Subject: Cleaning robot for solar roofs

Hello,

We supply equipment to solar service contractors. Their crews still scrub modules by hand from the roof edge. We want a radio-controlled, tracked robot that drives on the modules and scrubs them with two 2.2 m roller brushes. Mains and water reach it through a 50 m tether.

Two people carry it onto the roof, so we ask for 48 kg and at most 1.3 m in the direction of travel. It should do 0.7 m/s on level glass, and climb 20 degrees dry and 15 degrees wet. Module clamps and frame steps stand up to 30 mm high. It must stop by itself at the edge of an array, where the roof lies at least 100 mm below the glass.

The supply is 220 V AC, 1,600 W running, of which our booster pump takes 250 W. Water comes through a half-inch hose at 3 bar. Please use no more than 9 L/min, and withstand 6 bar. The robot works in spray and sun, so IP65. Crews will tug the hose with 100 N, and it must stay out of the brushes. On steep roofs a safety line with a 10 mm shackle pin is attached, rated at 1,500 N. Worn brushes are changed on site with hand tools. Leave room for our 250 x 163 x 90 mm battery in place of the mains supply.

We expect to take 200 a year and can pay about 8,000 euros each. We understand that you have a general machine shop with turning, milling, sheet metal, welding and finishing, and regular suppliers of castings, mouldings, extrusions, forgings, rubber parts and electronics.

Please send us a proposal.

Regards,
Purchasing, solar service equipment

**Design reasoning**

## What the roof asks of the drives

I expect about 55 kg, and size the drives for that. On 20 degrees the weight pulls back with 55 x 9.81 x sin 20 = 185 N. I allow another 145 N for hose, brushes and rolling, so the tracks must pull 330 N. On wet glass at 15 degrees the force is smaller, 140 N of weight and about 50 N of hose, but grip becomes the limit. The other cases are 100 N on the hose, 1,500 N on the safety line and 6 bar in the water pipes.

## Brushes that ride over clamps

One brush goes ahead of the tracks and one behind. Bolted rigidly to the chassis they would be simpler, but the plates that hold them are 72 mm wide and the brush axis is 65 mm up. Their lower edge is therefore 29 mm above the glass and would strike a 30 mm clamp.

So each brush hangs in a frame on a pivot tube that crosses both tracks, 142 mm up. The frame lifts 27 degrees and drops 2.5 degrees, which presses the bristles in by about 10 mm. Acetal skids under the plates ride up the step. The tube is stainless, 25 x 2 mm; an aluminium tube of that size would be a third as stiff. The arms and end plates are 10 mm 6061, which holds a 9 mm bearing and a 1 mm lip.

A frame let go at the top brings an estimated 7.5 J to its stop. A bare metal stop that gives 1 mm would see 7,500 N. A bought shock absorber with 10 mm of stroke brings the average to 750 N, or 26 N m at its 35 mm lever. Its threaded body also sets the brushing depth.

## Three rollers on two rods

A single 2.2 m roller leaves no gap, but the arms that carry it would have to stand at its ends, and the pivot tube would grow from 1.28 m to about 2.2 m. I split each brush into rollers of 500, 1,231 and 365 mm, with the arms between them. Two 12 mm hexagon rods run through the outer rollers and the hollow shafts into the ends of the middle roller, and pull out through the end plates. The arms leave unswept strips about 20 and 67 mm wide. The second brush is the first turned half round, so its rollers cover those strips.

## Driving a brush from above its arm

A motor on the end of the brush would add about 150 mm to the frame's width and put 2.5 kg at its tip. Instead a 250 W gearmotor sits above the arm and drives through a toothed belt: 3000 / 7.5 x 30 / 32 = 375 rpm. The brush gets 5.5 N m, which is 5.5 / 0.065 = 85 N at the bristle tips.

The belt pulls 5.5 / 0.0255 = 216 N, 24 mm outside the arm's bearing. One bearing can't hold a shaft square against that, so a second sits 21 mm further in, in a turned carrier. They take 463 N and 247 N, and twice that at peak torque; the belt's preload comes on top.

## Travel motors that pass each other

Each track has a 250 W motor with a 20:1 planetary gearhead and a brake, lying across the chassis. It is 247 mm long. Two at the same end would need 494 mm, and there are 422 mm between the inner plates. So one drives at the front and the other at the back. This also makes the two track units identical.

The 36-tooth sprocket moves the belt 360 mm a turn. With 13.5 N m at a pitch radius of 57.3 mm each track pulls 236 N, 472 N in all against the 330 N needed. The sprocket's outer end runs in its own bearing, so the gearhead's shaft doesn't carry the belt alone. Acetal road wheels and the wheel axles sit between two 8 mm 6061 plates.

Plates rounded to the end wheels would reach down to 10.5 mm and catch a clamp right beside a belt. So the plates and the bearing housings are cut off 32.5 mm above the glass. A small roller in the middle of the lower run would have its axle at 27 mm, below that edge. Three 68 mm road wheels carry each belt instead, with their axles 42.5 mm up.

## Hose and cord above the brushes

A hose trailing from the chassis would lie in the path of the rear brush. A bent 18 x 2.5 mm stainless mast on a swivel leads it away, about 510 mm above the glass. A stop limits its turn to about 165 degrees each way, so that the mains cord isn't wound up. With 100 N straight down at the coupling's end, 508 mm from the mast's axis, the tube bends at 50,800 / 417 = 122 MPa; 304 yields at about 205 MPa.

Each brush has a PVC spray bar with seven fan nozzles. Fourteen nozzles at 0.57 L/min use 8.0 L/min.

## A sealed box cooled from below

Supply and drivers lose about 80 W. A fan would need openings in a box that is hosed down, so they are screwed to the floor over two finned heat sinks in the wet air below. The lid has a foam gasket squeezed from 3 to 2 mm against metal stops. The controller's deck stands on 94 mm posts, so the 90 mm battery fits below it.

## Edges and the safety line

Four ultrasonic sensors look down from the corners, 60 mm above the glass, and switch at 110 mm. A 30 mm step down stays glass; a roof 100 mm down reads as an edge. They lead the robot's middle by 354 mm. Downhill the speed is held to 0.55 m/s, from which I estimate a stop within 200 mm on wet 15 degrees if the hose doesn't pull. From full speed braking alone would take 2.3 times as far.

The safety line is shackled to a post on the outer plate and runs straight up the slope between the brushes. Its M8 screw sees 1,500 / 36.6 = 41 MPa and its eye, the weakest section, 1,500 / 17.7 = 85 MPa plus bending, which is still to be worked out.

## Making 200 a year for the price

Moulds or dies for the large parts would have few machines to pay for them. Plates, arms and rails are laser-cut 6061, then bored or drilled. Box, lid, hoods and strap are folded 5052. Shafts, hubs and housings are turned, and bars and pipes are sawn. Only the wheel blank and the heat sink, both constant in section, have extrusion dies. Using one track unit and one brush module twice doubles the batches. Motors, belts, roller brushes, bearings, nozzles and most electronics are bought.

## Building and servicing

The box is wired and closed between its two cross members, then the inner plates go on with motors and axles. Wheels and belts follow, then the outer plates; the sprocket's bearing housing is tightened last, with the belt slack, so that it lines itself up. Strap and mast come next. Each brush module is built on the bench, lowered into forks in the outer plates and held by four M8 bolts. Motor cables arch over to plugs on the box, and blue tubes feed the spray bars. The strap comes off to open the lid.

## Check against the brief

- **Brushes, 2.2 m:** met as a nominal size; the bristles span 2,183 mm and the frames 2,224 mm. The spray bars make the robot 2,500 mm wide.
- **Length, 1.3 m:** met, 1,287 mm over the nozzles at the worst arm angle.
- **Mass, 48 kg:** missed. I estimate 54 kg: chassis 29, two brush modules of 12, mast 1. A crew can carry the modules up separately. Question to the buyer: may the 48 kg apply to the heaviest single load, the chassis with its mast at 30 kg?
- **Speed:** met, 0.83 m/s on the level against 0.7.
- **20 degrees dry:** the drives suffice; grip is to be tested.
- **15 degrees wet:** to be tested. At a friction of 0.42 the tracks hold 219 N against 190 N, and only if the brushes carry under 29 / 0.42 = 69 N of the weight. Resting on their bristles, the frames put 2 x 7.5 / 0.119 = 126 N on them, so the shock absorbers must be set to carry the rest.
- **30 mm steps:** clearance met, by 32.5 - 30 = 2.5 mm under the middle, the track plates and the bearing housings, with new belts; a wear limit for their 4 mm rubber must still be set. Climbing is to be tested.
- **Edge stop:** to be tested. With the hose pulling 50 N downhill and no weight on the brushes, 29 N is left to brake 55 kg from 0.55 m/s: 287 mm plus the delay, so the downhill speed must be lowered. A wide gap between arrays also reads as an edge, so the robot is carried across.
- **Power:** met: drives 24 x 48 / 0.96 = 1,200 W, controls 50 W, cord about 45 W and pump 250 W make 1,545 W of 1,600. Starting peaks briefly exceed 1,600 W.
- **Water:** flow met, at most 8.0 L/min, since valve and hose take some of the 3 bar. At 6 bar the pipe wall sees 2.4 MPa, and about 6 MPa beside the nozzle holes; the sun-warmed pipes, the swivel's seal, the nozzle clips and the joints are to be tested at that pressure.
- **IP65:** to be tested. For the sun, UV-stable plastics are still to be specified and the closed box's temperature worked out.
- **Hose pull:** met; pulled obliquely, down and outward, the mast sees just under 130 MPa.
- **Hose clear of the brushes:** missed. The coupling ends 508 mm out and the bristles reach 517 mm, or 530 mm on a raised frame, so a slack hose can still hang onto a brush; the crew has to keep it taut.
- **Safety line:** missed. It can be used only within about 10 degrees of straight up the slope. The anchor must move along with the robot, and the robot can't turn on the line.
- **Brush change:** met; one set screw frees each rod.
- **Battery:** met, with 4 mm above it in a bay of 252 x 172 mm.
- **Radio and tether:** a 433 MHz radio and a 50 m mains cord are specified; the hand transmitter and the hose aren't yet.
- **Price:** not costed; that needs suppliers' quotes before release. Laser-cut and folded parts, repeated units and bought drives serve it.

One more weak spot is the brush frame. I estimate 5 mm of sag at its tips and a lowest natural frequency of 8.6 Hz, against the brush's 6.25 turns a second. Both are to be tested.

## What comes next

The model below still lacks these two changes, and each of them holds up its release.

1. Give the safety line an attachment on which the robot can turn, with the line clear of the brushes and the hose mast. It must hold 1,500 N, and the robot must not tip when its own weight hangs on the line.
2. Put a cover over each brush and test it with a slack hose. It adds to the mass and to the frame's sag. Still to be worked out are how it spans the 1,263 mm between the arms without sinking onto the bristles, and how it keeps out a hose that lies on the glass ahead of the brush.

design.py (build123d, millimetres) builds the pieces and their assembly, and ends with product, the parts list, where each made piece names the folder of its shop programs. Its other words: bodies: what moves as one, the first standing still; joins: how the copies of a body hold; joints: a tree, each at 0 in the pose drawn; flexible: thin and springy; stops: copies that meet at the end of a range; couples: gears, screws, belts and cables; followers: pushed along until they touch; rolls: how it runs on the floor; cables: drawn only; order: each copy with the way it comes from, and how far; show: about six seconds of the product at work; along: threaded on before the wire is fixed; yearly: how many are made in a year; spec: the ratings, loads, sizes and flows of such a product; drives: what moves each axis; tools: tool points with their payload. Part 1 of 4:

FILE: design.py
"""Tracked solar panel cleaning robot with two 2.2 m roller brushes, tethered for mains and water.

The machine repeats itself when turned half round Z, so one track unit and one brush module are laid out and placed twice.
Track frame: x along the track, y up from the end wheels' axles, z outward from the robot's middle.
Arm frame: x from the pivot toward the brush, y up from the arm, z along the pivot toward the brush motor.
"""

import math
from functools import cache

from build123d import *


# ---- Standard parts
PITCH = {3: 0.5, 4: 0.7, 5: 0.8, 6: 1, 8: 1.25}
CLEAR = {3: 3.4, 4: 4.5, 5: 5.5, 6: 6.6, 8: 9}
SUNK = 2.24  # head of an ISO 10642 screw, in diameters
CLINCH_HOLE = {3: 4.2, 4: 5.4}
BEARINGS = {"6001": (12, 28, 8, 17.1), "6002": (15, 32, 9, 20.4), "6905": (25, 42, 9, 30.5)}  # bore, outside, width, inner ring
PIN_D, PIN_L, PIN_WALL = 6, 40, 1.2  # ISO 8752 spring pins
DOWEL_D, DOWEL_L = 4, 16  # ISO 2338 m6
WASHER_M5 = (10, 5.3, 1)  # ISO 7089: outside, bore, thickness
G14_D, G14_PITCH = 13.157, 1.337  # G1/4 pipe thread
LEAD = 0.5  # lead-in chamfer
TIGHT, TIGHT_IN_ACETAL, SLIDING, AXLE_SLIP = 0.02, 0.08, 0.02, 0.01  # bearing seats N7, a floating one G7, fixed axles g6
END_PLAY = 0.2  # of a pivot tube or the mast
POCKET_DEEP, POCKET_R = 6, 7  # lightening pockets in the inner faces of plates and arms

# ---- Tracks: ATK10 belt with a K13 centre guide and red rubber backing
WHEEL_X, AXLE_Z = 295, 62.5
TRACK_Z, TRACK_W = 263, 80
TRACK_PITCH, WHEEL_TEETH, TOOTH_H, TOOTH_TIP, TOOTH_FLANK = 10, 36, 2.4, 4.6, 25
WHEEL_R = 56.4
RUN_R = WHEEL_R - TOOTH_H  # the road wheels run on the teeth
GUIDE_W, GUIDE_H, GUIDE_PLAY = 13, 6.5, 1  # every wheel has a groove for it
RIM_R, HUB_R, SPOKES, SPOKE_T, WINDOW_R, STOCK_BORE, STOCK_R = 51, 19, 6, 3.5, 4, 12, 60.7  # section of the extruded wheel blank

# ---- Track plates
PLATE_T, PLATE_R, PLATE_FLAT = 8, 52, 51
PLATE_LOW = 30  # from the end wheels' axles down to the lower edge, which passes over a 30 mm clamp beside the belt
INNER_Z, OUTER_Z = 211, 307  # their faces toward the robot's middle
SPAN = OUTER_Z - INNER_Z - PLATE_T
PIVOT_X, PIVOT_Z = 230, 142
PIVOT_Y = PIVOT_Z - AXLE_Z
EAR_W, EAR_TOP, EAR_R = 104, 30, 5
SLOT_IN, SLOT_OUT, SLOT_W = 24, 10, 15.3  # the idler's travel; 20.4 inward lets the track's guide pass over the teeth
ROAD_D, ROLLER_D, ROAD_W, WAIST_D, TREAD_W = 68, 37, 76, 37, 18
ROAD_AT = [(x, ROAD_D / 2 - RUN_R) for x in (-96, 0, 96)]
ROLLER_AT = [(0, RUN_R - ROLLER_D / 2)]  # carries the upper run
SPACER_AT, SPACER_D = [(-196, 0), (217, 0)], 16  # the first stands clear of the slackened idler
SPIGOT_D, SPIGOT_L, SPIGOT_SEAT = 13, 2.5, 3  # the spacers' ends line the two plates up
TIES = ROAD_AT + ROLLER_AT + SPACER_AT  # each ties the two plates together
IDLER_AXLE_L = SPAN + 2 * PLATE_T + 4
HANDLE_L, HANDLE_OUT, HANDLE_D, HANDLE_BEND, HANDLE_Y, ROSE_T = 124, 36, 10, 15, 14, 3
TETHER_AT, TETHER_D, TETHER_BASE, TETHER_NECK, TETHER_L = (154, 0), 28, 14, 20, 46
TETHER_EYE, TETHER_EYE_Z = 11, 34  # takes a 10 mm shackle pin
TETHER_BORE = 10  # its end is hollow as far as the eye
WASH_HOLES = {12: (240, -18), 8: (-219, 4)}  # by diameter; grit is flushed out of the track through them
LIGHTENING = [(0, 7, 40, 26), *[(side * x, y, length, height) for side in (-1, 1) for x, y, length, height in ((64, 11, 40, 58), (134, 10.5, 52, 57))],
              (-242, 10.5, 28, 57), (244, 10.5, 28, 57)]  # windows of the inner plate: x, y, length, height
PLATE_POCKETS = [*[(side * x, y, length, height) for side in (-1, 1) for x, y, length, height in ((32, 11, 36, 62), (69, -10, 28, 20), (89, 23, 30, 38))],
                 (-147, 11, 74, 62), (-242, 11, 28, 62)]  # of the outer plate, which stays solid round the tether post
HOUSING_D, HOUSING_T, HOUSING_SPIGOT, HOUSING_BOLT_R, LIP_D = 82, 6, 50, 34, 39
HOUSING_FLOAT, HOUSING_HOLE = 0.4, 6  # all round its spigot; its screws' holes give as much
JOURNAL_D, SHOULDER_D, RELIEF_D = 25, 30, 21
PRESSED_D = JOURNAL_D + 0.01  # k5 bearing seats
BELLY = 33  # heat sinks and motor hoods pass over a 30 mm step

# ---- Travel gearmotors, 60 mm frame with a planetary gearhead in line, 32.5 above the glass: 40 pilot, four M5 on a 52 circle, 14 mm shaft with a 5 mm key
PLANET_D, PLANET_L, PLANET_FLANGE, PLANET_BOLT_R, PLANET_PILOT_D, PLANET_PILOT_H, PLANET_THREAD_L = 60, 84, 14, 26, 40, 3, 10
PLANET_SHAFT_D, PLANET_SHAFT_L, PLANET_COLLAR, PLANET_KEY_L, PLANET_KEYWAY = 14, 35, 5, 25, 9.3
TRAVEL_D, TRAVEL_L, TRAVEL_BOLT_R, BRAKE_L = 57, 115, 35, 40
SPROCKET_IN, SPROCKET_OUT = TRACK_Z - INNER_Z - PLANET_COLLAR, 55  # its ends, from the track's middle
HOOD_X, HOOD_TOP, HOOD_L = -13, 53.5, 185  # its middle and its top, from the motor's axis
HOOD_H = AXLE_Z + HOOD_TOP - BELLY  # it is open below
HOOD_LAP, HOOD_SCREW_X, HOOD_SCREW_DOWN, RING_FOOT = 4, 22, 15, 14

# ---- Brush gearmotors, 90 mm frame: four M6 on a 104 circle, 15 mm shaft with a 5 mm key; the usual sizes of that frame, under their covers
GEAR_W, GEAR_L, GEAR_OFFSET, GEAR_BOLT_R, GEAR_PILOT_D, GEAR_PILOT_H = 90, 45, 18, 52, 37, 2
GEAR_SHAFT_D, GEAR_SHAFT_L, GEAR_KEY, GEAR_KEY_L, GEAR_KEYWAY = 15, 38, 5, 20, 9.8
HUB_KEYWAY_W = GEAR_KEY + 0.06  # DIN 6885 sliding fit, D10: sprockets and motor pulleys go onto the h9 keys unfitted
MOTOR_FLANGE, MOTOR_D, MOTOR_L = 8, 86, 95
COVER_W, COVER_WALL, COVER_R, COVER_L, CAP_T = 100, 1.5, 3, 180, 4
MOTOR_GLAND_L = 28
RING_T, RING_PLAY, RING_SCREW_Y = 8, 0.2, 27
RING_W = COVER_W - 2 * COVER_WALL - 2 * RING_PLAY

# ---- Brush frames
BRUSH_D, ARM_L, ARM_W, ARM_T = 130, 235, 72, 10
ARM_ANGLE = math.degrees(math.asin((PIVOT_Z - BRUSH_D / 2) / ARM_L))  # the bristles just touch the glass
ARM_LIFT, ARM_DROP = 27, 2.5  # the arms ride over steps; on their stops the bristles are pressed in by 10
DRIVE_ARM_Z, IDLE_ARM_Z, END_Z = 686, 577, 1102  # inner faces, from the middle
RAIL_X, RAIL_SCREW_Y, RAIL_SLOT_W, RAIL_SLOT_Y, RAIL_BLANK, RAIL_WEB = 97, (-24, 0, 24), 17, 18, (74, 24), 20
RAIL_DOWEL_Y = (-12, 12)
SHORT_RAIL, LONG_RAIL = END_Z - DRIVE_ARM_Z - ARM_T, END_Z - IDLE_ARM_Z - ARM_T
ARM_POCKET = (157, 0, 98, 40)
END_BACK, END_SLOT = 90, (148, 17, 72, 12)  # slots: x, y, length, width
EDGE_SCREW_X = (192, 228)
GUSSET_L, GUSSET_ROOT, GUSSET_TIP, GUSSET_T, GUSSET_Y, GUSSET_LIP = 505, 62, 18, 2, 14, 21
GUSSET_SCREWS, GUSSET_TAB_SCREW = (40, 260, 480), 38
SKID_T, SKID_SOLE, SKID_END, SKID_RAMP, SKID_RAMP_L = 15, 5, 8, 50, 55  # on the stop the ramp rises at 28 degrees to 45 above the glass
TUBE_D, TUBE_WALL, TUBE_BORE = 25, 2, 25.1  # stainless: the frame sags 5 at its tips, and its lowest mode is 8.6 Hz against the brush's 6.25
HUB_D, HUB_L, HUB_FLANGE_D, HUB_FLANGE_T, HUB_BOLT_R, HUB_PIN = 40, 26, 66, 6, 27, 16
BLOCK_L, BLOCK_W, BLOCK_R, BLOCK_BOLT_X = 92, 44, 10, 35
BUSH_D, BUSH_BORE, BUSH_FLANGE_D, BUSH_FLANGE_T = 30, 25.2, 37, 2
COLLAR_D, COLLAR_L = 40, 10
BLOCK_Z = OUTER_Z + PLATE_T
COLLAR_Z = BLOCK_Z + ARM_T + BUSH_FLANGE_T + END_PLAY  # a collar on the idle side, the stop lever on the other
LEVER_T, LEVER_HUB_R, LEVER_FLAT, HORN_L, HORN_W = 20, 20, 8, 41, 10
STOP_D, STOP_L = 18, 22
# A shock absorber in the lever takes the frame's fall, 7.5 J at most, with about 40 N m; its face is the lower stop, and a turn of it moves the bristles by 6.3
DAMPER_D, DAMPER_L, DAMPER_STROKE, PLUNGER_D, PLUNGER_L, BOSS_W, BOSS_ENDS = 12, 52, 10, 6, 18, 22, (16, 32)
DAMPER_ANGLE = ARM_ANGLE + ARM_DROP - math.degrees(math.asin(DAMPER_STROKE / 2 / BLOCK_BOLT_X))  # at mid-stroke the stop sleeve moves along its axis
DAMPER_FACE = (DAMPER_STROKE + STOP_D) / 2
PLUNGER_OUT = DAMPER_STROKE / 2 - BLOCK_BOLT_X * math.sin(math.radians(ARM_ANGLE - DAMPER_ANGLE))
STAY_W, STAY_T, STAY_Y, STAY_SCREW_X = 30, 10, 25, (51, 67)
STAY_X, STAY_L = sum(STAY_SCREW_X) / 2, DRIVE_ARM_Z - COLLAR_Z - LEVER_T

# ---- Brushes and their drive: belt 575-5M-15
CORE_D, BRUSH_ROWS, ROW_ROOT, ROW_TIP = 40, 8, 9, 42  # each row of tufts is one solid
# The rollers hang on two hexagon rods, which pull out through the end plates
HEX_AF, HEX_BORE, HEX_MOUTH, PLUG_L, CORE_BORE = 12, 12.2, 15, 50, 29
ROLLER_FLOAT, WING_FLOAT = 2, 0.5  # at each end of the centre roller, and of the outer ones; 30 K between core and frame take 0.9 and 0.35
SHOULDER_L, STUB_COLLAR, DRIVE_SHAFT_END, SHAFT_SLIP = 4, 10, 40, 0.06
LINK_SHAFT_END = ARM_T + SHOULDER_L
# The drive shaft carries the belt's pull in two bearings, 21 apart; the second sits in a carrier on the arm's inner face
DRIVE_COLLAR, DRIVE_TAIL = 12, 12
CARRIER_D, CARRIER_L, CARRIER_SPIGOT, CARRIER_FLANGE_D, CARRIER_FLANGE_T, CARRIER_BOLT_R = 48, 23, 2, 66, 4, 29
ROD_GROOVE, ROD_NOSE = (10, 6), 3  # root and width, for the set screw; lead-in
CENTRE_ROLLER = (SHOULDER_L + ROLLER_FLOAT - IDLE_ARM_Z, DRIVE_ARM_Z - DRIVE_COLLAR - DRIVE_TAIL - ROLLER_FLOAT)
LONG_ROLLER = (STUB_COLLAR + WING_FLOAT - END_Z, -IDLE_ARM_Z - LINK_SHAFT_END - WING_FLOAT)
SHORT_ROLLER = (DRIVE_ARM_Z + DRIVE_SHAFT_END + WING_FLOAT, END_Z - STUB_COLLAR - WING_FLOAT)
SHORT_ROD, LONG_ROD = [END_Z + ARM_T + PLUG_L - abs(z) for z in CENTRE_ROLLER[::-1]]
BELT_PITCH, BELT_TEETH, BELT_W, BRUSH_TEETH, MOTOR_TEETH, BELT_CENTRES = 5, 115, 15, 32, 30, 210
BELT_Z, PULLEY_W = 714.5, 21
MOTOR_X = 48
MOTOR_Y = math.sqrt(BELT_CENTRES**2 - (ARM_L - MOTOR_X) ** 2)
BELT_ANGLE = math.degrees(math.atan2(MOTOR_Y, MOTOR_X - ARM_L))
MOUNT_W, MOUNT_T, MOUNT_TOP, MOUNT_R, MOUNT_SLOT = 66, 6, 136, 10, (10, 6)
MOUNT_LOW = [(MOTOR_X + side * 17, -22) for side in (-1, 1)]
MOUNT_HIGH = [(x, STAY_Y) for x in STAY_SCREW_X]
MOUNT_SUNK = [(side * 23, y) for side in (-1, 1) for y in (-18, 26)]  # from the gearhead's shaft
MOUNT_BORE = 20
KEY_W, KEY_H, KEY_L, KEY_DEEP = 8, 7, 18, 4  # DIN 6885

# ---- Spray bars
PIPE_X, PIPE_Y, PIPE_D, PIPE_WALL, PIPE_HOLE = 336, 60, 20, 2, 6
PIPE_ENDS, FEED_Z, FEED_LEAN, UNION_Z, COUPLER_STOP = (-1245, 1138), 440, 30, -480, 8
PIPES = {"long": (PIPE_ENDS[0], UNION_Z - COUPLER_STOP), "centre": (UNION_Z + COUPLER_STOP, FEED_Z - COUPLER_STOP), "short": (FEED_Z + COUPLER_STOP, PIPE_ENDS[1])}
NOZZLE_Z, NOZZLE_ANGLE, NOZZLE_L, TIP_L = [-1050 + 335 * k for k in range(7)], 9, 50, 22
STRIP_W, STRIP_T, STRIP_ENDS = 12, 8, (184, 345)
CLIP_BASE, CLIP_FLOOR = PIPE_Y - ARM_W / 2 - STRIP_T, 3.5

# ---- Edge sensors, at the four corners of the chassis: 59 ahead of the end wheels' axles and 29 outside the tracks
SENSOR_X, SENSOR_OUT, SENSOR_Z, SENSOR_L = 354, 17, 60, 60  # a 30 mm step leaves twice their blind zone
SENSOR_SWITCH = 110  # from the face: beyond the glass at a step down, short of the roof beside a flat-lying array
SENSOR_FACE = SENSOR_Z - AXLE_Z
BRACKET_W, BRACKET_T, BRACKET_UP, BRACKET_OUT, BRACKET_TAPER = 44, 2, 34, 28, ((16.5, 5), (22, 24))  # the taper clears the bearing housing
BRACKET_SCREWS = [(13, 9), (17.5, 23)]  # from the sensor toward the plate's middle, and up
# Each lead is clipped to the outer plate, and crosses inside the track's loop in a conduit that its plug passes
LEAD_D, LEAD_CLIP_AT, LEAD_CLIP_DROP, LEAD_CLIP_T = 4, (262, 52), 7.5, 1
CONDUIT_AT, CONDUIT_D, CONDUIT_WALL, CONDUIT_PROUD = (212, 29.5), 16, 1.5, 1

# ---- Control box
BOX_L, BOX_W, BOX_H, BOX_T, BOX_RIM, CORNER_GAP = 330, 310, 137, 1.5, 18, 0.3
# Heat sinks under the supply and the drivers, in the wet air below the box
SINK_L, SINK_H, SINK_BASE, SINK_FINS, FIN_T, FIN_PITCH, SINK_Y = 240, 24, 3, 10, 1.5, 12, (-64, 58)
SINK_W = (SINK_FINS - 1) * FIN_PITCH + FIN_T
BOX_Z = BELLY + SINK_H
CROSS_W, CROSS_H, BOX_BOLT_Y = 16, 20, (-120, 0, 120)  # the box is screwed between the two cross members
CROSS_X, CROSS_Z = (BOX_L + CROSS_W) / 2, BOX_Z + CROSS_H / 2
FLOOR_Z = BOX_Z + BOX_T
LID_PLAY, LID_SKIRT, GASKET_T, GASKET_SQUEEZED, GASKET_STOP_D = 1, 14, 3, 2, 8
LID_Z = BOX_Z + BOX_H + GASKET_SQUEEZED + BOX_T  # its top
LID_SCREWS = [(i * x, j * y) for x, y in ((BOX_L / 2 - 10, 95), (100, BOX_W / 2 - 10)) for i in (-1, 1) for j in (-1, 1)]
SOCKET_D, SOCKET_Z, SOCKET_Y, MAINS_Y, PLUG_OUT, PLUG_UP, BOOT_L = 22, 112, (-105, 65), -15, 23, 88, 40
SOCKET_FLATS = 20  # on the bushes and in their holes, so that no plug turns its socket
SENSOR_SOCKET_Y, SENSOR_SOCKET_IN, SENSOR_PLUG_OUT, EARTH_GLAND_Y, GLAND_Z = 133, 12, 33, 100, AXLE_Z + CONDUIT_AT[1]
FAR_WALL_Z, VENT_X, VALVE_GLAND_X, BREAKER_X, BREAKER_SIZE = 155, -90, 50, 105, (40, 45, 40)  # on the far wall
ANTENNA_AT, START_AT, BUTTON_D, BUTTON_DEEP = (-70, 105), (46, 45), 22, 38
STOP_AT = (70, 105)  # on the lid, to be struck from above
DECK_POSTS = [(side * 138, y) for side in (-1, 1) for y in (-60, 20)]
BONDED_SEAL = (11, 6.7, 1)  # M6: outside, bore, thickness
DECK_POST_D, DECK_POST_L = 12, 94  # the bay below takes the 250 x 163 x 90 battery in place of the supply
DECK_L, DECK_W, DECK_T, DECK_Y, DECK_WINDOWS = 290, 125, 2, -30, ((0, 140), (104, 44))  # windows: x, length
DECK_Z = FLOOR_Z + DECK_POST_L
BOARD_L, BOARD_W, BOARD_T, BOARD_INSET, STANDOFF_L = 160, 100, 1.6, 5, 8
BOARD_HOLES = [(i * (BOARD_L / 2 - BOARD_INSET), j * (BOARD_W / 2 - BOARD_INSET)) for i in (-1, 0, 1) for j in (-1, 1)]
BOARD_Z = DECK_Z + STANDOFF_L
# The board's plugs
BOARD_PLUGS = {"left drive": (-20, 42), "right drive": (20, 42), "stop": (-60, 42), "start": (60, 42), "valve": (44, 42), "contactor": (0, 32), "supply": (-45, -42),
               "left brake": (-72, -10), "right brake": (72, 10), "left far edge": (-72, 26), "left near edge": (-72, -28), "right far edge": (72, 26),
               "right near edge": (72, -28), "antenna": (-40, 42)}
# Units on the box's floor: centre, size, screws
UNITS = {"Power supply": ([(0, SINK_Y[0])], (250, 140, 41), [(i * 100, j * 4 * FIN_PITCH) for i in (-1, 1) for j in (-1, 1)]),
         "Motor driver": ([(-64, SINK_Y[1]), (64, SINK_Y[1])], (120, 78, 32), [(i * 48, j * 2 * FIN_PITCH) for i in (-1, 1) for j in (-1, 1)]),
         "Control supply": ([(80, 119)], (84, 34, 54), [(-28, 0), (28, 0)]),
         "Contactor": ([(0, 119)], (56, 34, 52), [(-18, 0), (18, 0)]),
         "Fuse block": ([(-78, 119)], (80, 34, 36), [(-28, 0), (28, 0)])}
UNIT_SCREWS = {name: [(x + u, y + v) for x, y in places for u, v in screws] for name, (places, _, screws) in UNITS.items()}
COOLED = dict(zip(("Power supply", "Motor driver"), SINK_Y))  # their screws hold the heat sinks too
# Earth studs, one for each lead, each on a pad of bare metal: place, and the way that its lug points
FLOOR_STUDS = {"inlet": ((140, 75), 180), "supply": ((140, -15), 180), "lid": ((-140, 60), 0), "mast": ((140, 135), 180)}
LID_STUD, STUD_D, EARTH_PAD_D, EARTH_WASHER = (-105, 45), 4, 14, (8, 4.3, 0.5)

# ---- Strap and hose mast
STRAP_W, STRAP_T, STRAP_R, STRAP_TOP, STRAP_HEEL, STRAP_TOE, STRAP_CLEAR = 56, 6, 9, 164, 171, 204, 1
FOOT_L, FOOT_W, FOOT_T, FOOT_SCREW_X, TOE_SCREW_X, TOE_SCREW_Y = 80, 25, 16, 32, 17, 196  # the strap stands on the inner track plates
STRAP_SCREWS = [(i * TOE_SCREW_X, j * TOE_SCREW_Y) for i in (-1, 1) for j in (-1, 1)]
STRAP_FOOT_Z, STRAP_Z = AXLE_Z + FOOT_T / 2, LID_Z + STRAP_CLEAR  # its undersides
MAST_Y, POST_D, POST_L = 60, 10, 80
POSTS = [(i * 19, y) for i in (-1, 1) for y in (-45, 96)]
PLATFORM_W, PLATFORM_T, PLATFORM_ENDS = 62, 6, (-55, 106)
PLATFORM_Z = STRAP_Z + STRAP_T + POST_L
SWIVEL_Z = PLATFORM_Z + PLATFORM_T  # the underside of the swivel's flange, from which its heights count
SWIVEL_D, SWIVEL_UP, SWIVEL_DOWN, SWIVEL_FLANGE_D, SWIVEL_FLANGE_T, SWIVEL_BOLT_R = 36, 8, 83, 58, 5, 24
SPINDLE_D, SPINDLE_BORE, SPINDLE_DOWN = 16.9, 9, 54
MAST_BUSH_D, MAST_BUSH_BORE, MAST_BUSH_L, MAST_BUSH_FLANGE = 24, 17.1, 44, (30, 2)
SEAL_BORE, SEAL_Z, SEAL_GROOVE = 17.5, -47, (14.3, 2.65)  # 0.3 clear all round, where the spindle strays 0.18 as it tilts in its bush
CLIP_GROOVE, CLIP_D, CLIP_T = (12, 1.35), 23, 1.3  # DIN 6799: carries the water's thrust into the bush's end
KEEPER_Z, KEEPER_GROOVE = -20, (21, 4.3)  # the keeper screw locks the bush in the housing
PORT_Z, CHAMBER_D, PORT_FLAT, PORT_FLAT_TOP, PORT_SEAL = -70, 9, 14.5, -51, (20.6, 13.7, 2)  # the seal of a G1/4 nipple lies on the flat
NIPPLE_IN, NIPPLE_OUT, NIPPLE_NUT = 10, 13, (19, 5)  # ISO 1179-3: it is turned until the valve stands upright, and locked
HEAD_D, HEAD_L, HEAD_RIM_D, HEAD_RIM_T, CUP_L = 30, 50, 34, 2, 38  # the spindle's head
HEAD_Z = SWIVEL_UP + MAST_BUSH_FLANGE[1]
FINGER_R, FINGER_TIP_R, FINGER_T, FINGER_EARTH_R, MAST_STOP_R = 21, 4, 6, 27, 45
MAST_STOP_D, MAST_STOP_L, MAST_STOP_HEAD = 16, 9, 13  # a spacer, and the head of the M8 screw on it
MAST_RANGE = 180 - math.degrees(math.acos((FINGER_R - FINGER_TIP_R) / MAST_STOP_R) - math.acos((FINGER_R + MAST_STOP_HEAD / 2) / MAST_STOP_R))
MAST_D, MAST_WALL, MAST_RISE, MAST_BEND, MAST_ANGLE, BOOM_L, BOOM_PITCH = 18, 2.5, 103, 110, 93, 335, 1.5
MAST_Z = SWIVEL_Z + HEAD_Z + HEAD_L - CUP_L
SLEEVE_D, SLEEVE_L, COUPLING_GRIP, COUPLING_L = 22, 268, 22, 80
VALVE_L, VALVE_THREAD_L, TEE_OUT, TEE_ARM = 38, 11, 20, 28
# The mains cord is clamped to an anchor behind the mast, so that no pull reaches its plug
MAINS_D, CORD_SQUEEZE, CORD_X, CORD_UP = 9.5, 1, 23, 45  # H07RN-F 3G1.5
ANCHOR_T, ANCHOR_W, ANCHOR_H, ANCHOR_TOE, ANCHOR_ENDS = 4, 30, 53, -26, (90, 115)
SADDLE_W, SADDLE_H, SADDLE_SCREW_X = 12, 11.5, 9

LOW, HIGH = (Align.CENTER, Align.CENTER, Align.MIN), (Align.CENTER, Align.CENTER, Align.MAX)
X, Y, Z = Vector(1, 0, 0), Vector(0, 1, 0), Vector(0, 0, 1)


# ---- Features that many pieces share
def polar(r, angle):
    return r * math.cos(math.radians(angle)), r * math.sin(math.radians(angle))


def corners(r):
    """Four bolts on a circle, at the corners of a square."""
    return [polar(r, 45 + 90 * k) for k in range(4)]


def drilled(at, along, d, depth, **more):
    return {"at": list(at), "along": list(along), "d": d, "depth": depth, **more}


def tapped(at, along, m, depth, through=False):
    pitch = PITCH[m]
    return drilled(at, along, round(m - pitch + 0.04, 1), depth + 3 * pitch, tap=m, tap_depth=depth + 2 * pitch * through)


def reamed(at, along, depth, play=0.0):
    """A dowel's hole: it is pressed into one, and slides into one with play."""
    return drilled(at, along, DOWEL_D - 0.1, depth, ream=DOWEL_D + play)


def crossed(z, r):
    """A hole for a spring pin, right through a round piece."""
    return drilled((0, r, z), -Y, PIN_D, 2 * r + 3)


def cut_holes(holes):
    """Cuts drilled, tapped, reamed and countersunk holes into the part being built."""
    for hole in holes:
        r, deep, wide = hole["d"] / 2, hole["depth"], hole.get("tap", hole.get("ream", hole["d"])) / 2
        full, mouth = hole.get("tap_depth", deep), hole.get("countersink", 0) / 2
        wall = [(mouth, 0), (wide, mouth - wide)] if mouth else [(wide, 0)]
        wall += [(wide, full), (r, full), (r, deep)] if full < deep else [(wide, deep)]
        outline = Wire.make_polygon([(x, 0, z) for x, z in [(0, 0), *wall, (0, deep + r / math.tan(math.radians(59)))]])
        add(Plane(hole["at"], z_dir=hole["along"]) * Solid.revolve(Face(outline), 360, Axis.Z), mode=Mode.SUBTRACT)


def cut_pockets(pockets):
    """Cuts pockets (x, y, length, width) into the face z = 0 of the part being built."""
    for x, y, length, width in pockets:
        with BuildSketch(mode=Mode.PRIVATE) as pocket:
            RectangleRounded(length, width, POCKET_R)
        extrude(Pos(x, y) * pocket.sketch, POCKET_DEEP, mode=Mode.SUBTRACT)


def hexagon(flats, z0, z1, mode=Mode.ADD):
    add(Solid.extrude(Face(Wire.make_polygon([(*polar(flats / math.sqrt(3), 60 * k), z0) for k in range(6)])), (0, 0, z1 - z0)), mode=mode)


def half_section(points):
    """Half the section of a round piece, from (diameter, z) points, to be revolved about Z."""
    with BuildSketch(Plane.XZ) as section:
        Polygon(*[(d / 2, z) for d, z in points], align=None)
    return section.sketch


def ring_points(outer, bore, z0, z1, edge=0.0):
    """A ring's section, with its outer edges broken."""
    if not edge:
        return [(bore, z0), (outer, z0), (outer, z1), (bore, z1)]
    return [(bore, z0), (outer - 2 * edge, z0), (outer, z0 + edge), (outer, z1 - edge), (outer - 2 * edge, z1), (bore, z1)]


def turned(points, holes=()):
    with BuildPart() as piece:
        revolve(half_section(points), Axis.Z)
        cut_holes(holes)
    return piece.part


def folded(plane, line, t, r):
    """The section of a bent sheet: one face runs along line, the metal lies to its left, the inside radius is r."""
    points = [Vector(*p) for p in line]
    ways = [(b - a).normalized() for a, b in zip(points, points[1:])]
    lefts = [Z.cross(way) for way in ways]
    mitres = [lefts[0], *((a + b) / (1 + a.dot(b)) for a, b in zip(lefts, lefts[1:])), lefts[-1]]
    backs = [p + m * t for p, m in zip(points, mitres)]
    outline = [(p.X, p.Y) for p in points + backs[::-1]]
    with BuildSketch(plane) as section:
        Polygon(*outline, align=None)
        for p, q, a, b in zip(points[1:], backs[1:], ways, ways[1:]):
            for corner, radius in zip((p, q), (r + t, r) if a.cross(b).Z > 0 else (r, r + t)):
                fillet(section.vertices().sort_by_distance(corner)[0], radius)
    return section.sketch


def belt_line(r1, r2, centres, teeth):
    """Each tooth's place on a belt's pitch line and the way out of the loop there, from the middle of the wrap on the wheel at the origin."""
    lean = math.asin((r1 - r2) / centres)
    wrap, run = r1 * (math.pi / 2 + lean), centres * math.cos(lean)
    half, spots = wrap + run + r2 * (math.pi / 2 - lean), []
    for k in range(teeth):
        s, side = half - abs(half - 2 * half * k / teeth), 1 if 2 * k <= teeth else -1
        out = math.pi - min(s, wrap) / r1 - max(s - wrap - run, 0) / r2
        f = min(max(s - wrap, 0) / run, 1)
        r = r1 + (r2 - r1) * f
        spots.append(Location((centres * f + r * math.cos(out), side * r * math.sin(out)), side * math.degrees(out)))
    return spots


def loop(r1, r2, centres):
    """What a band encloses that lies round two wheels."""
    out = math.degrees(math.acos((r1 - r2) / centres))
    (x1, y1), (x2, y2) = polar(r1, out), polar(r2, out)
    with BuildSketch() as band:
        with BuildLine():
            ThreePointArc((x1, y1), (-r1, 0), (x1, -y1))
            Line((x1, -y1), (centres + x2, -y2))
            ThreePointArc((centres + x2, -y2), (centres + r2, 0), (centres + x2, y2))
            Line((centres + x2, y2), (x1, y1))
        make_face()
    return band.sketch


def through(points, d, t):
    return [drilled((x, y, t), -Z, d, t + 1) for x, y in points]


def threaded(points, m, t):
    return [tapped((x, y, t), -Z, m, t, True) for x, y in points]


def end_holes(points, m, depth, length):
    """Tapped holes in both ends of a bar that lies along Z from 0."""
    return [tapped((x, y, z), way, m, depth) for x, y in points for z, way in ((0, Z), (length, -Z))]


# ---- Track unit
TENSION_HOLE = drilled((-WHEEL_X - PLATE_FLAT, 0, PLATE_T / 2), X, CLEAR[5], PLATE_FLAT - SLOT_OUT)
GEAR_BOLTS = [(WHEEL_X + x, y) for x, y in corners(PLANET_BOLT_R)]
HOUSING_BOLTS = [(WHEEL_X + x, y) for x, y in corners(HOUSING_BOLT_R)]
BLOCK_BOLTS = [(i * PIVOT_X + j * BLOCK_BOLT_X, PIVOT_Y) for i in (-1, 1) for j in (-1, 1)]
HANDLE_AT = [(side * HANDLE_L / 2, HANDLE_Y) for side in (-1, 1)]
CROSS_AT = [(side * CROSS_X, CROSS_Z - AXLE_Z) for side in (-1, 1)]
FOOT_SCREWS = [(side * FOOT_SCREW_X, 0) for side in (-1, 1)]
SENSOR_SCREWS = [(side * (SENSOR_X - x), y) for side in (-1, 1) for x, y in BRACKET_SCREWS]
LEAD_CLIPS, CONDUITS = [[(side * x, y) for side in (-1, 1)] for x, y in (LEAD_CLIP_AT, CONDUIT_AT)]
OUTER_PLATE_HOLES = [TENSION_HOLE, *through(HANDLE_AT, CLEAR[5], PLATE_T), *threaded(HOUSING_BOLTS, 5, PLATE_T), *threaded(SENSOR_SCREWS + LEAD_CLIPS, 3, PLATE_T)]
INNER_PLATE_HOLES = [TENSION_HOLE, *through(GEAR_BOLTS, CLEAR[5], PLATE_T), *through(FOOT_SCREWS, CLEAR[6], PLATE_T)]


def track_plate_outline():
    with BuildSketch() as outline:
        SlotCenterToCenter(2 * WHEEL_X, 2 * PLATE_R)
        with Locations((0, -PLATE_LOW)):
            Rectangle(3 * WHEEL_X, PLATE_R, align=(Align.CENTER, Align.MAX), mode=Mode.SUBTRACT)
        with Locations((-WHEEL_X - PLATE_FLAT, 0)):  # seat of the tension screw
            Rectangle(PLATE_T, PLATE_R, align=(Align.MAX, Align.CENTER), mode=Mode.SUBTRACT)
        with Locations(((SLOT_IN - SLOT_OUT) / 2 - WHEEL_X, 0)):
            SlotCenterToCenter(SLOT_IN + SLOT_OUT, SLOT_W, mode=Mode.SUBTRACT)
        with Locations(*CONDUITS):
            Circle(CONDUIT_D / 2 + 0.15, mode=Mode.SUBTRACT)
        with Locations(*TIES):
            Circle(CLEAR[8] / 2, mode=Mode.SUBTRACT)
    return outline.sketch


def make_outer_plate():
    with BuildPart() as plate:
        with BuildSketch() as outline:
            add(track_plate_outline())
            with Locations((-PIVOT_X, PIVOT_Y + EAR_TOP), (PIVOT_X, PIVOT_Y + EAR_TOP)):
                Rectangle(EAR_W, PIVOT_Y + EAR_TOP - PLATE_R, align=(Align.CENTER, Align.MAX))
            with Locations((-PIVOT_X, PIVOT_Y + EAR_TOP), (PIVOT_X, PIVOT_Y + EAR_TOP)):  # the brush modules drop into these forks
                SlotCenterToCenter(2 * EAR_TOP, BUSH_D + 0.4, rotation=90, mode=Mode.SUBTRACT)
            fillet(outline.vertices().group_by(Axis.Y)[-1], EAR_R)
            with Locations(TETHER_AT, *BLOCK_BOLTS):
                Circle(CLEAR[8] / 2, mode=Mode.SUBTRACT)
            for d, at in WASH_HOLES.items():
                with Locations(at):
                    Circle(d / 2, mode=Mode.SUBTRACT)
        extrude(amount=PLATE_T)
        with Locations((WHEEL_X, 0, PLATE_T)):  # takes the bearing housing
            CounterSinkHole(HOUSING_SPIGOT / 2, HOUSING_SPIGOT / 2 + LEAD, counter_sink_angle=90)
        with Locations(*SPACER_AT):
            Cylinder(SPIGOT_D / 2, SPIGOT_SEAT, align=LOW, mode=Mode.SUBTRACT)
        cut_pockets(PLATE_POCKETS)
        cut_holes(OUTER_PLATE_HOLES)
    return plate.part


def make_inner_plate():
    with BuildPart() as plate:
        with BuildSketch():
            add(track_plate_outline())
            for x, y, length, height in LIGHTENING:
                with Locations((x, y)):
                    RectangleRounded(length, height, 10, mode=Mode.SUBTRACT)
            with Locations(*CROSS_AT):
                Circle(CLEAR[8] / 2, mode=Mode.SUBTRACT)
        extrude(amount=PLATE_T)
        with Locations((WHEEL_X, 0, PLATE_T)):  # takes the gearhead's pilot
            CounterSinkHole((PLANET_PILOT_D + SLIDING) / 2, PLANET_PILOT_D / 2 + LEAD, counter_sink_angle=90)
        with Locations(*[(*at, PLATE_T) for at in SPACER_AT]):
            Cylinder(SPIGOT_D / 2, SPIGOT_SEAT, align=HIGH, mode=Mode.SUBTRACT)
        cut_holes(INNER_PLATE_HOLES)
    return plate.part


def tooth_outline(tip, height, root):
    """An AT10 tooth that points along -x from x = root."""
    base = tip / 2 + (height + 1) * math.tan(math.radians(TOOTH_FLANK))
    return [(root + 1, -base), (root + 1, base), (root - height, tip / 2), (root - height, -tip / 2)]


@cache
def wheel_section(r):
    """Rim, spokes and hub of the extruded blank from which sprockets and idlers are turned."""
    with BuildSketch() as windows:
        Circle(RIM_R)
        Circle(HUB_R, mode=Mode.SUBTRACT)
        with PolarLocations(RIM_R / 2, SPOKES, start_angle=30):
            Rectangle(RIM_R + 2, SPOKE_T, mode=Mode.SUBTRACT)
        fillet(windows.vertices(), WINDOW_R)
    with BuildSketch() as section:
        Circle(r)
        add(windows.sketch, mode=Mode.SUBTRACT)
    return section.sketch


@cache
def toothed_section():
    """With the hobbed AT10 tooth gaps."""
    with BuildSketch() as section:
        add(wheel_section(WHEEL_R))
        with PolarLocations(0, WHEEL_TEETH):
            Polygon(*tooth_outline(*TOOTH_GAP, WHEEL_R), align=None, mode=Mode.SUBTRACT)
    return section.sketch


TOOTH_GAP = (TOOTH_TIP + 0.5, TOOTH_H + 0.1)  # width at its floor, depth
WHEEL_GROOVE = (2 * (WHEEL_R - GUIDE_H - 0.4), GUIDE_W + GUIDE_PLAY)
SPROCKET_SHOULDER = SPROCKET_OUT - BEARINGS["6905"][2]
KEYED_L = PLANET_SHAFT_L - PLANET_COLLAR + 1  # the end washer stands 1 off the shaft


def make_sprocket():
    """Drawn against the collar of the gearhead's shaft, which alone locates it; its outer end runs in a floating bearing."""
    with BuildPart() as wheel:
        extrude(toothed_section(), TRACK_W / 2, both=True)
        revolve(half_section([(0, -SPROCKET_IN), (SHOULDER_D - 2 * LEAD, -SPROCKET_IN), (SHOULDER_D, LEAD - SPROCKET_IN), (SHOULDER_D, SPROCKET_SHOULDER),
                              (PRESSED_D, SPROCKET_SHOULDER), (PRESSED_D, SPROCKET_OUT - LEAD), (JOURNAL_D - 2 * LEAD, SPROCKET_OUT), (0, SPROCKET_OUT)]), Axis.Z)
        revolve(half_section(ring_points(4 * WHEEL_R, WHEEL_GROOVE[0], -WHEEL_GROOVE[1] / 2, WHEEL_GROOVE[1] / 2)), Axis.Z, mode=Mode.SUBTRACT)
        with Locations(Plane.XY.offset(-SPROCKET_IN).reverse()):
            CounterSinkHole(PLANET_SHAFT_D / 2, PLANET_SHAFT_D / 2 + LEAD, counter_sink_angle=90)
        with Locations((0, 0, SPROCKET_OUT)):  # for the end screw and its washer
            Hole(RELIEF_D / 2, SPROCKET_OUT + SPROCKET_IN - KEYED_L)
        Box(PLANET_KEYWAY, HUB_KEYWAY_W, 4 * SPROCKET_OUT, align=(Align.MIN, Align.CENTER, Align.CENTER), mode=Mode.SUBTRACT)
    return wheel.part


def seats(name, width, tight):
    """The bore of a wheel that takes a bearing at each end, from +z to -z."""
    d, w = BEARINGS[name][1] - tight, BEARINGS[name][2]
    top = [(d + 2 * LEAD, width / 2), (d, width / 2 - LEAD), (d, width / 2 - w), (d - 4, width / 2 - w)]
    return top + [(d, -z) for d, z in top[::-1]]


def make_idler():
    with BuildPart() as wheel:
        extrude(toothed_section(), TRACK_W / 2, both=True)
        revolve(half_section(ring_points(4 * WHEEL_R, WHEEL_GROOVE[0], -WHEEL_GROOVE[1] / 2, WHEEL_GROOVE[1] / 2)), Axis.Z, mode=Mode.SUBTRACT)
        revolve(half_section([(0, TRACK_W / 2), *seats("6002", TRACK_W, TIGHT), (0, -TRACK_W / 2)]), Axis.Z, mode=Mode.SUBTRACT)
    return wheel.part


def road_points(d, waist, hub=None):
    """Two treads, and between them the groove for the belt's guide."""
    groove = WHEEL_GROOVE[1] / 2
    edge = groove + TREAD_W if hub else ROAD_W / 2
    half = [(hub, -ROAD_W / 2), (hub, -edge)] * bool(hub) + [(d - 2, -edge), (d, 1 - edge), (d, -groove), (waist, -groove)]
    return half + [(d, -z) for d, z in half[::-1]] + seats("6001", ROAD_W, TIGHT_IN_ACETAL)


def make_road_wheel():
    return turned(road_points(ROAD_D, WAIST_D, hub=WAIST_D))


def make_track_roller():
    return turned(road_points(ROLLER_D, ROLLER_D - 2 * (GUIDE_H - TOOTH_H + 0.4)))


WHEEL_AXLE_D, IDLER_AXLE_D = BEARINGS["6001"][0] - AXLE_SLIP, BEARINGS["6002"][0] - AXLE_SLIP
TIE_HOLES = [{**hole, "depth": SPAN / 2} for hole in end_holes([(0, 0)], 8, 15, SPAN)]  # they meet, and lighten the axle
SPACER_L = SPAN + 2 * SPIGOT_L
SPACER_HOLES = end_holes([(0, 0)], 8, 17, SPACER_L)
IDLER_AXLE_HOLES = [tapped((BEARINGS["6002"][0] / 2, 0, IDLER_AXLE_L / 2 + side * (SPAN + PLATE_T) / 2), -X, 5, BEARINGS["6002"][0], True) for side in (-1, 1)]
WHEEL_SLEEVE = (BEARINGS["6001"][0] + 4, BEARINGS["6001"][0] + 0.2, (SPAN - ROAD_W) / 2)  # outside, bore, length
IDLER_SLEEVE = (BEARINGS["6002"][0] + 5, BEARINGS["6002"][0] + 0.5, (SPAN - TRACK_W) / 2)


def make_wheel_axle():
    return turned(ring_points(WHEEL_AXLE_D, 0, 0, SPAN, LEAD), TIE_HOLES)


def make_spacer():
    spigot = SPIGOT_D - 0.04
    end = [(0, 0), (spigot - 2 * LEAD, 0), (spigot, LEAD), (spigot, SPIGOT_L), (SPACER_D, SPIGOT_L)]
    return turned(end + [(d, SPACER_L - z) for d, z in end[::-1]], SPACER_HOLES)


def make_idler_axle():
    return turned(ring_points(IDLER_AXLE_D, 0, 0, IDLER_AXLE_L, LEAD), IDLER_AXLE_HOLES)


def make_wheel_sleeve():
    return turned(ring_points(*WHEEL_SLEEVE[:2], 0, WHEEL_SLEEVE[2]))


def make_idler_sleeve():
    return turned(ring_points(*IDLER_SLEEVE[:2], 0, IDLER_SLEEVE[2]))


SPACER_COLLAR_L, SPACER_COLLAR_PLAY = 4, 0.5


def inner_spacer(name, sleeve, width):
    """Stands between a wheel's inner rings; its collar keeps it in the middle of the bore until the axle is through."""
    outer, bore, _ = sleeve
    length, collar = width - 2 * BEARINGS[name][2], BEARINGS[name][1] - 4 - SPACER_COLLAR_PLAY
    step = (length - SPACER_COLLAR_L) / 2
    end = [(bore, LEAD), (bore + 2 * LEAD, 0), (outer, 0), (outer, step), (collar, step)]
    return turned(end + [(d, length - z) for d, z in end[::-1]])


def make_wheel_spacer():
    return inner_spacer("6001", WHEEL_SLEEVE, ROAD_W)


def make_idler_spacer():
    return inner_spacer("6002", IDLER_SLEEVE, TRACK_W)


SEAT_D, SEAT_DEEP = BEARINGS["6905"][1] - TIGHT, BEARINGS["6905"][2]
HOUSING_HOLES = through(corners(HOUSING_BOLT_R), HOUSING_HOLE, HOUSING_T)
HOUSING_SEAT = TRACK_Z + SPROCKET_OUT + 1 - BLOCK_Z  # the floor of the seat, from the plate's face, 1 clear of the bearing


def make_bearing_housing():
    """It slides onto the bearing and is screwed tight last, with the track slack, so that it lines itself up with the gearhead."""
    seat, spigot = BEARINGS["6905"][1] + SLIDING, HOUSING_SPIGOT - 2 * HOUSING_FLOAT
    disc = turned([(seat + 2 * LEAD, -PLATE_T), (spigot - 2 * LEAD, -PLATE_T), (spigot, LEAD - PLATE_T), (spigot, 0), (HOUSING_D, 0), (HOUSING_D, HOUSING_T - 1),
                   (HOUSING_D - 2, HOUSING_T),
                   (LIP_D, HOUSING_T), (LIP_D, HOUSING_SEAT), (seat, HOUSING_SEAT), (seat, LEAD - PLATE_T)], HOUSING_HOLES)
    with BuildPart() as housing:
        add(disc)
        with Locations((0, -PLATE_LOW, 0)):  # a milled flat, level with the plate's lower edge
            Box(HOUSING_D, HOUSING_D, 4 * HOUSING_T, align=(Align.CENTER, Align.MAX, Align.CENTER), mode=Mode.SUBTRACT)
    return housing.part


HANDLE_HOLES = [tapped((side * HANDLE_L / 2, 0, 0), Z, 5, 11) for side in (-1, 1)]


def make_handle():
    with BuildPart() as handle:
        with BuildLine(Plane.XZ) as path:
            FilletPolyline((-HANDLE_L / 2, 0), (-HANDLE_L / 2, HANDLE_OUT), (HANDLE_L / 2, HANDLE_OUT), (HANDLE_L / 2, 0), radius=HANDLE_BEND)
        with BuildSketch():
            with Locations((-HANDLE_L / 2, 0)):
                Circle(HANDLE_D / 2)
        sweep(path=path.line)
        cut_holes(HANDLE_HOLES)
    return handle.part


TETHER_HOLES = [tapped((0, 0, 0), Z, 8, 15), drilled((TETHER_NECK / 2, 0, TETHER_EYE_Z), -X, TETHER_EYE, TETHER_NECK + 1),
                drilled((0, 0, TETHER_L), -Z, TETHER_BORE, TETHER_L - TETHER_EYE_Z)]


def make_tether_post():
    """The safety line of steep roofs is shackled to its eye, and runs straight up the slope between the brushes, 10 degrees off at most."""
    return turned([(0, 0), (TETHER_D, 0), (TETHER_D, TETHER_BASE - 4), (TETHER_NECK, TETHER_BASE), (TETHER_NECK, TETHER_L - 1), (TETHER_NECK - 2, TETHER_L), (0, TETHER_L)],
                  TETHER_HOLES)


SENSOR_LINE = [(BRACKET_TAPER[0][1], 0), (BRACKET_UP, 0), (BRACKET_UP, BRACKET_OUT)]
BRACKET_HOLES = [(side * x, y) for side in (-1, 1) for x, y in BRACKET_SCREWS]  # one pair for each end of the plate
SENSOR_HOLE = 12.4
CONDUIT_L = SPAN + 2 * (PLATE_T + CONDUIT_PROUD)


def make_sensor_bracket():
    with BuildPart() as bracket:
        extrude(folded(Plane.YZ, SENSOR_LINE, BRACKET_T, BRACKET_T), BRACKET_W / 2, both=True)
        with BuildSketch():
            half = [*BRACKET_TAPER, (BRACKET_W / 2, BRACKET_UP)]
            Polygon(*half, *[(-x, y) for x, y in half[::-1]], align=None)
        extrude(amount=BRACKET_OUT, mode=Mode.INTERSECT)
        with Locations(*BRACKET_HOLES):
            Hole(CLEAR[3] / 2, 2 * BRACKET_T)
        cut_holes([drilled((0, BRACKET_UP, SENSOR_OUT), -Y, SENSOR_HOLE, 2 * BRACKET_T)])
    return bracket.part


def make_lead_conduit():
    return turned(ring_points(CONDUIT_D, CONDUIT_D - 2 * CONDUIT_WALL, 0, CONDUIT_L))


# ---- Hoods of the travel motors, and covers of the brush motors
RING_TOP, RING_BOLTS = HOOD_TOP - BOX_T, corners(TRAVEL_BOLT_R)[:2]
COVER_RING_HOLES = [*[tapped((HOOD_X + side * RING_W / 2, HOOD_TOP - HOOD_SCREW_DOWN, RING_T / 2), X * -side, 4, 8) for side in (-1, 1)],
                    *[tapped((HOOD_X + side * HOOD_SCREW_X, RING_TOP, RING_T / 2), -Y, 4, 8) for side in (-1, 1)], *through(RING_BOLTS, CLEAR[5], RING_T)]
HOOD_HOLES = [*[drilled((side * COVER_W / 2, HOOD_LAP + RING_T / 2, HOOD_SCREW_DOWN), X * -side, CLEAR[4], BOX_T) for side in (-1, 1)],
              *[drilled((side * HOOD_SCREW_X, HOOD_LAP + RING_T / 2, 0), Z, CLEAR[4], BOX_T) for side in (-1, 1)]]
HOOD_GLAND = drilled((0, HOOD_L, HOOD_H / 2), -Y, 20.3, BOX_T)  # M20 cable gland
COVER_SCREWS = [(side, y) for side in (-1, 1) for y in (-RING_SCREW_Y, RING_SCREW_Y)]
FACE_PLATE_HOLES = [*[tapped((side * RING_W / 2, y, RING_T / 2), X * -side, 4, 8) for side, y in COVER_SCREWS], *threaded(corners(GEAR_BOLT_R), 6, RING_T),
                    *threaded([(x, y - GEAR_OFFSET) for x, y in MOUNT_SUNK], 5, RING_T)]
COVER_HOLES = [drilled((side * COVER_W / 2, y, -RING_T / 2), X * -side, CLEAR[4], 2 * COVER_WALL) for side, y in COVER_SCREWS]
CAP_HOLES = [drilled((0, 0, CAP_T), -Z, 18.5, CAP_T + 5, tap=20, pitch=1.5, tap_depth=CAP_T + 3)]  # M20 cable gland


def make_cover_ring():
    """Open below: it sits astride the travel motor, under the two upper bolts of its flange, and carries the hood."""
    with BuildPart() as ring:
        with BuildSketch():
            with Locations((HOOD_X, RING_TOP)):
                RectangleRounded(RING_W, RING_TOP - RING_FOOT, COVER_R, align=(Align.CENTER, Align.MAX))
            Circle(TRAVEL_D / 2 + 0.5, mode=Mode.SUBTRACT)
        extrude(amount=RING_T)
        cut_holes(COVER_RING_HOLES)
    return ring.part


def make_travel_hood():
    """Half a folded pan, built with its walls upward; its mouth is at y = 0."""
    with BuildPart() as hood:
        add(pan(COVER_W, 2 * HOOD_L, HOOD_H))
        split(bisect_by=Plane.ZX)
        cut_holes([*HOOD_HOLES, HOOD_GLAND])
    return hood.part


def make_face_plate():
    with BuildPart() as plate:
        with BuildSketch():
            RectangleRounded(RING_W, RING_W, COVER_R)
            with Locations((0, -GEAR_OFFSET)):
                Circle(GEAR_PILOT_D / 2 + 0.2, mode=Mode.SUBTRACT)
        extrude(amount=RING_T)
        cut_holes(FACE_PLATE_HOLES)
    return plate.part

def make_motor_cover():
    with BuildPart() as cover:
        with BuildSketch():
            RectangleRounded(COVER_W, COVER_W, COVER_R)
            RectangleRounded(COVER_W - 2 * COVER_WALL, COVER_W - 2 * COVER_WALL, COVER_R - COVER_WALL, mode=Mode.SUBTRACT)
        extrude(amount=-COVER_L)
        cut_holes(COVER_HOLES)
    return cover.part


def make_cover_cap():
    with BuildPart() as cap:
        with BuildSketch():
            RectangleRounded(COVER_W, COVER_W, COVER_R)
        extrude(amount=CAP_T)
        cut_holes(CAP_HOLES)
    return cap.part


# ---- Brush frame
RAIL_SCREWS = [(RAIL_X, y) for y in RAIL_SCREW_Y]
RAIL_BACK = RAIL_X - ARM_T / 2
RAIL_DOWELS, HUB_DOWEL = [(RAIL_X, y) for y in RAIL_DOWEL_Y], (-HUB_BOLT_R, 0)
EDGE_HOLES = [tapped((x, side * ARM_W / 2, ARM_T / 2), Y * -side, 4, 9) for x in EDGE_SCREW_X for side in (1, -1)]  # for pipe bracket and skid
END_PLATE_HOLES = through(RAIL_SCREWS, CLEAR[5], ARM_T) + [reamed((*at, ARM_T), -Z, ARM_T + 2, SLIDING) for at in RAIL_DOWELS] + EDGE_HOLES
ARM_HOLES = END_PLATE_HOLES + threaded(corners(HUB_BOLT_R), 5, ARM_T) + [reamed((*HUB_DOWEL, ARM_T), -Z, ARM_T + 2, SLIDING)]
CARRIER_BOLTS, CARRIER_SEAT = [(ARM_L + x, y) for x, y in corners(CARRIER_BOLT_R)], CARRIER_SPIGOT + 0.2
DRIVE_ARM_HOLES = ARM_HOLES + through(MOUNT_HIGH, CLEAR[5], ARM_T) + threaded(MOUNT_LOW, 5, ARM_T) + threaded(CARRIER_BOLTS, 4, ARM_T)
IDLE_ARM_HOLES = ARM_HOLES + threaded([(RAIL_BACK - GUSSET_TAB_SCREW, 0)], 4, ARM_T)


def bearing_plate(back, holes, slots=(), pivot=True, recess=0.0):
    """An arm or end plate, with the seat of a 6905 bearing open to its inner face, z = 0; the recess centres a bearing carrier."""
    mouth = [(CARRIER_D + 2 * LEAD, 0), (CARRIER_D, LEAD), (CARRIER_D, recess)] if recess else []
    with BuildPart() as plate:
        with BuildSketch() as outline:
            with Locations((back, 0)):
                Rectangle(ARM_L - back, ARM_W, align=(Align.MIN, Align.CENTER))
            with Locations((ARM_L, 0)):
                Circle(ARM_W / 2)
            fillet(outline.vertices().group_by(Axis.X)[0], 3)
            for x, y, length, width in slots:
                with Locations((x, -y), (x, y)):
                    SlotOverall(length, width, mode=Mode.SUBTRACT)
        extrude(amount=ARM_T)
        revolved = turned([(0, 0), *mouth, (SEAT_D + 2 * LEAD, recess), (SEAT_D, recess + LEAD), (SEAT_D, SEAT_DEEP), (LIP_D, SEAT_DEEP), (LIP_D, ARM_T), (0, ARM_T)])
        with Locations((ARM_L, 0)):
            add(revolved, mode=Mode.SUBTRACT)
        if pivot:
            with Locations(Plane.XY.reverse()):
                CounterSinkHole(TUBE_BORE / 2, TUBE_BORE / 2 + LEAD, counter_sink_angle=90)
            cut_pockets([ARM_POCKET])
        cut_holes(holes)
    return plate.part


def make_drive_arm():
    return bearing_plate(-ARM_W / 2, DRIVE_ARM_HOLES, recess=CARRIER_SEAT)


CARRIER_HOLES = [drilled((*at, 0), -Z, CLEAR[4], CARRIER_FLANGE_T + 1) for at in corners(CARRIER_BOLT_R)]


def make_bearing_carrier():
    """Its lip and the arm's hold the drive shaft's two bearings between them, with a little end play."""
    seat, spigot, floor = BEARINGS["6905"][1] + SLIDING, CARRIER_D - 0.05, -DRIVE_COLLAR - SEAT_DEEP - END_PLAY
    return turned([(seat + 2 * LEAD, CARRIER_SPIGOT), (spigot - 2 * LEAD, CARRIER_SPIGOT), (spigot, CARRIER_SPIGOT - LEAD), (spigot, 0), (CARRIER_FLANGE_D, 0),
                   (CARRIER_FLANGE_D, -CARRIER_FLANGE_T), (CARRIER_D, -CARRIER_FLANGE_T), (CARRIER_D, 1 - CARRIER_L), (CARRIER_D - 2, -CARRIER_L), (LIP_D, -CARRIER_L),
                   (LIP_D, floor), (seat, floor), (seat, CARRIER_SPIGOT - LEAD)], CARRIER_HOLES)


def make_idle_arm():
    return bearing_plate(-ARM_W / 2, IDLE_ARM_HOLES)


def make_end_plate():
    return bearing_plate(END_BACK, END_PLATE_HOLES, [END_SLOT], pivot=False)


def rail_holes(length):
    """In its ends, which are milled square."""
    ends = ((0, X), (length, -X))
    return [*[tapped((x, y, ARM_T / 2), way, 5, 12) for y in RAIL_SCREW_Y for x, way in ends],
            *[reamed((x, y, ARM_T / 2), way, DOWEL_L / 2 + 2) for y in RAIL_DOWEL_Y for x, way in ends]]


SHORT_RAIL_HOLES = rail_holes(SHORT_RAIL)
LONG_RAIL_HOLES = rail_holes(LONG_RAIL) + threaded([(x, 0) for x in GUSSET_SCREWS], 4, ARM_T)


def rail(length, holes):
    slot = (length - sum(RAIL_BLANK) - RAIL_WEB) / 2
    with BuildPart() as piece:
        with BuildSketch():
            Rectangle(length, ARM_W, align=(Align.MIN, Align.CENTER))
            with Locations((RAIL_BLANK[0] + slot + RAIL_WEB / 2, 0)):
                with GridLocations(slot + RAIL_WEB, 2 * RAIL_SLOT_Y, 2, 2):
                    RectangleRounded(slot, RAIL_SLOT_W, 5, mode=Mode.SUBTRACT)
        extrude(amount=ARM_T)
        cut_holes(holes)
    return piece.part


def make_short_rail():
    return rail(SHORT_RAIL, SHORT_RAIL_HOLES)


def make_long_rail():
    return rail(LONG_RAIL, LONG_RAIL_HOLES)


GUSSET_BEND, GUSSET_RELIEF = 2 * GUSSET_T, 8  # outside radius; the flanges stop short of their corner
GUSSET_FLAT = [(GUSSET_BEND, GUSSET_RELIEF), (GUSSET_RELIEF, GUSSET_BEND), (GUSSET_L, GUSSET_BEND), (GUSSET_L, GUSSET_TIP), (GUSSET_LIP, GUSSET_ROOT),
               (GUSSET_BEND, GUSSET_ROOT)]
GUSSET_LINE = [(GUSSET_RELIEF, 0), (0, 0), (0, -GUSSET_LIP)]


def make_gusset():
    with BuildPart() as gusset:
        with BuildSketch():
            Polygon(*GUSSET_FLAT, align=None)
        extrude(amount=-GUSSET_T)
        extrude(folded(Plane.YZ.offset(GUSSET_RELIEF), GUSSET_LINE, GUSSET_T, GUSSET_T), GUSSET_L - GUSSET_RELIEF, dir=X)
        extrude(folded(Plane.XZ.offset(-GUSSET_RELIEF), GUSSET_LINE, GUSSET_T, GUSSET_T), GUSSET_ROOT - GUSSET_RELIEF, dir=Y)
        cut_holes([drilled((x, 0, -GUSSET_Y), Y, CLEAR[4], GUSSET_T) for x in GUSSET_SCREWS] + [drilled((0, GUSSET_TAB_SCREW, -GUSSET_Y), X, CLEAR[4], GUSSET_T)])
    return gusset.part


SKID_R, SKID_SUNK = ARM_W / 2 + SKID_SOLE, 0.5  # its sole is round the brush's axis; the screws' heads lie under it
SKID_HOLES = [drilled((x - ARM_L, -SKID_R, SKID_T / 2), Y, CLEAR[4], SKID_SOLE + 1, countersink=round(SUNK * 4 + 2 * SKID_SUNK)) for x in EDGE_SCREW_X]


def make_skid():
    """A ski round the nose of an arm or end plate: it lifts the brush over a step, and keeps the plate off the glass."""
    heel, foot = EDGE_SCREW_X[0] - SKID_END - ARM_L, Vector(*polar(SKID_R, SKID_RAMP - 90))
    tip = foot + Vector(*polar(SKID_RAMP_L, SKID_RAMP))
    seat = tip.normalized() * ARM_W / 2
    with BuildPart() as skid:
        with BuildSketch() as outline:
            with BuildLine():
                Polyline((0, -ARM_W / 2), (heel, -ARM_W / 2), (heel, -SKID_R), (0, -SKID_R))
                RadiusArc((0, -SKID_R), foot, -SKID_R)
                Polyline(foot, tip, seat)
                RadiusArc(seat, (0, -ARM_W / 2), ARM_W / 2)
            make_face()
            for corner in (tip, (heel, -SKID_R)):
                fillet(outline.vertices().sort_by_distance(corner)[0], 2)
        extrude(amount=SKID_T, dir=Z)
        cut_holes(SKID_HOLES)
    return skid.part


TUBE_ENDS = (-IDLE_ARM_Z - ARM_T, DRIVE_ARM_Z + ARM_T)
TUBE_PINS = (COLLAR_Z + LEVER_T / 2, DRIVE_ARM_Z - HUB_PIN, HUB_PIN - IDLE_ARM_Z)
TUBE_INSIDE = TUBE_D - 2 * TUBE_WALL
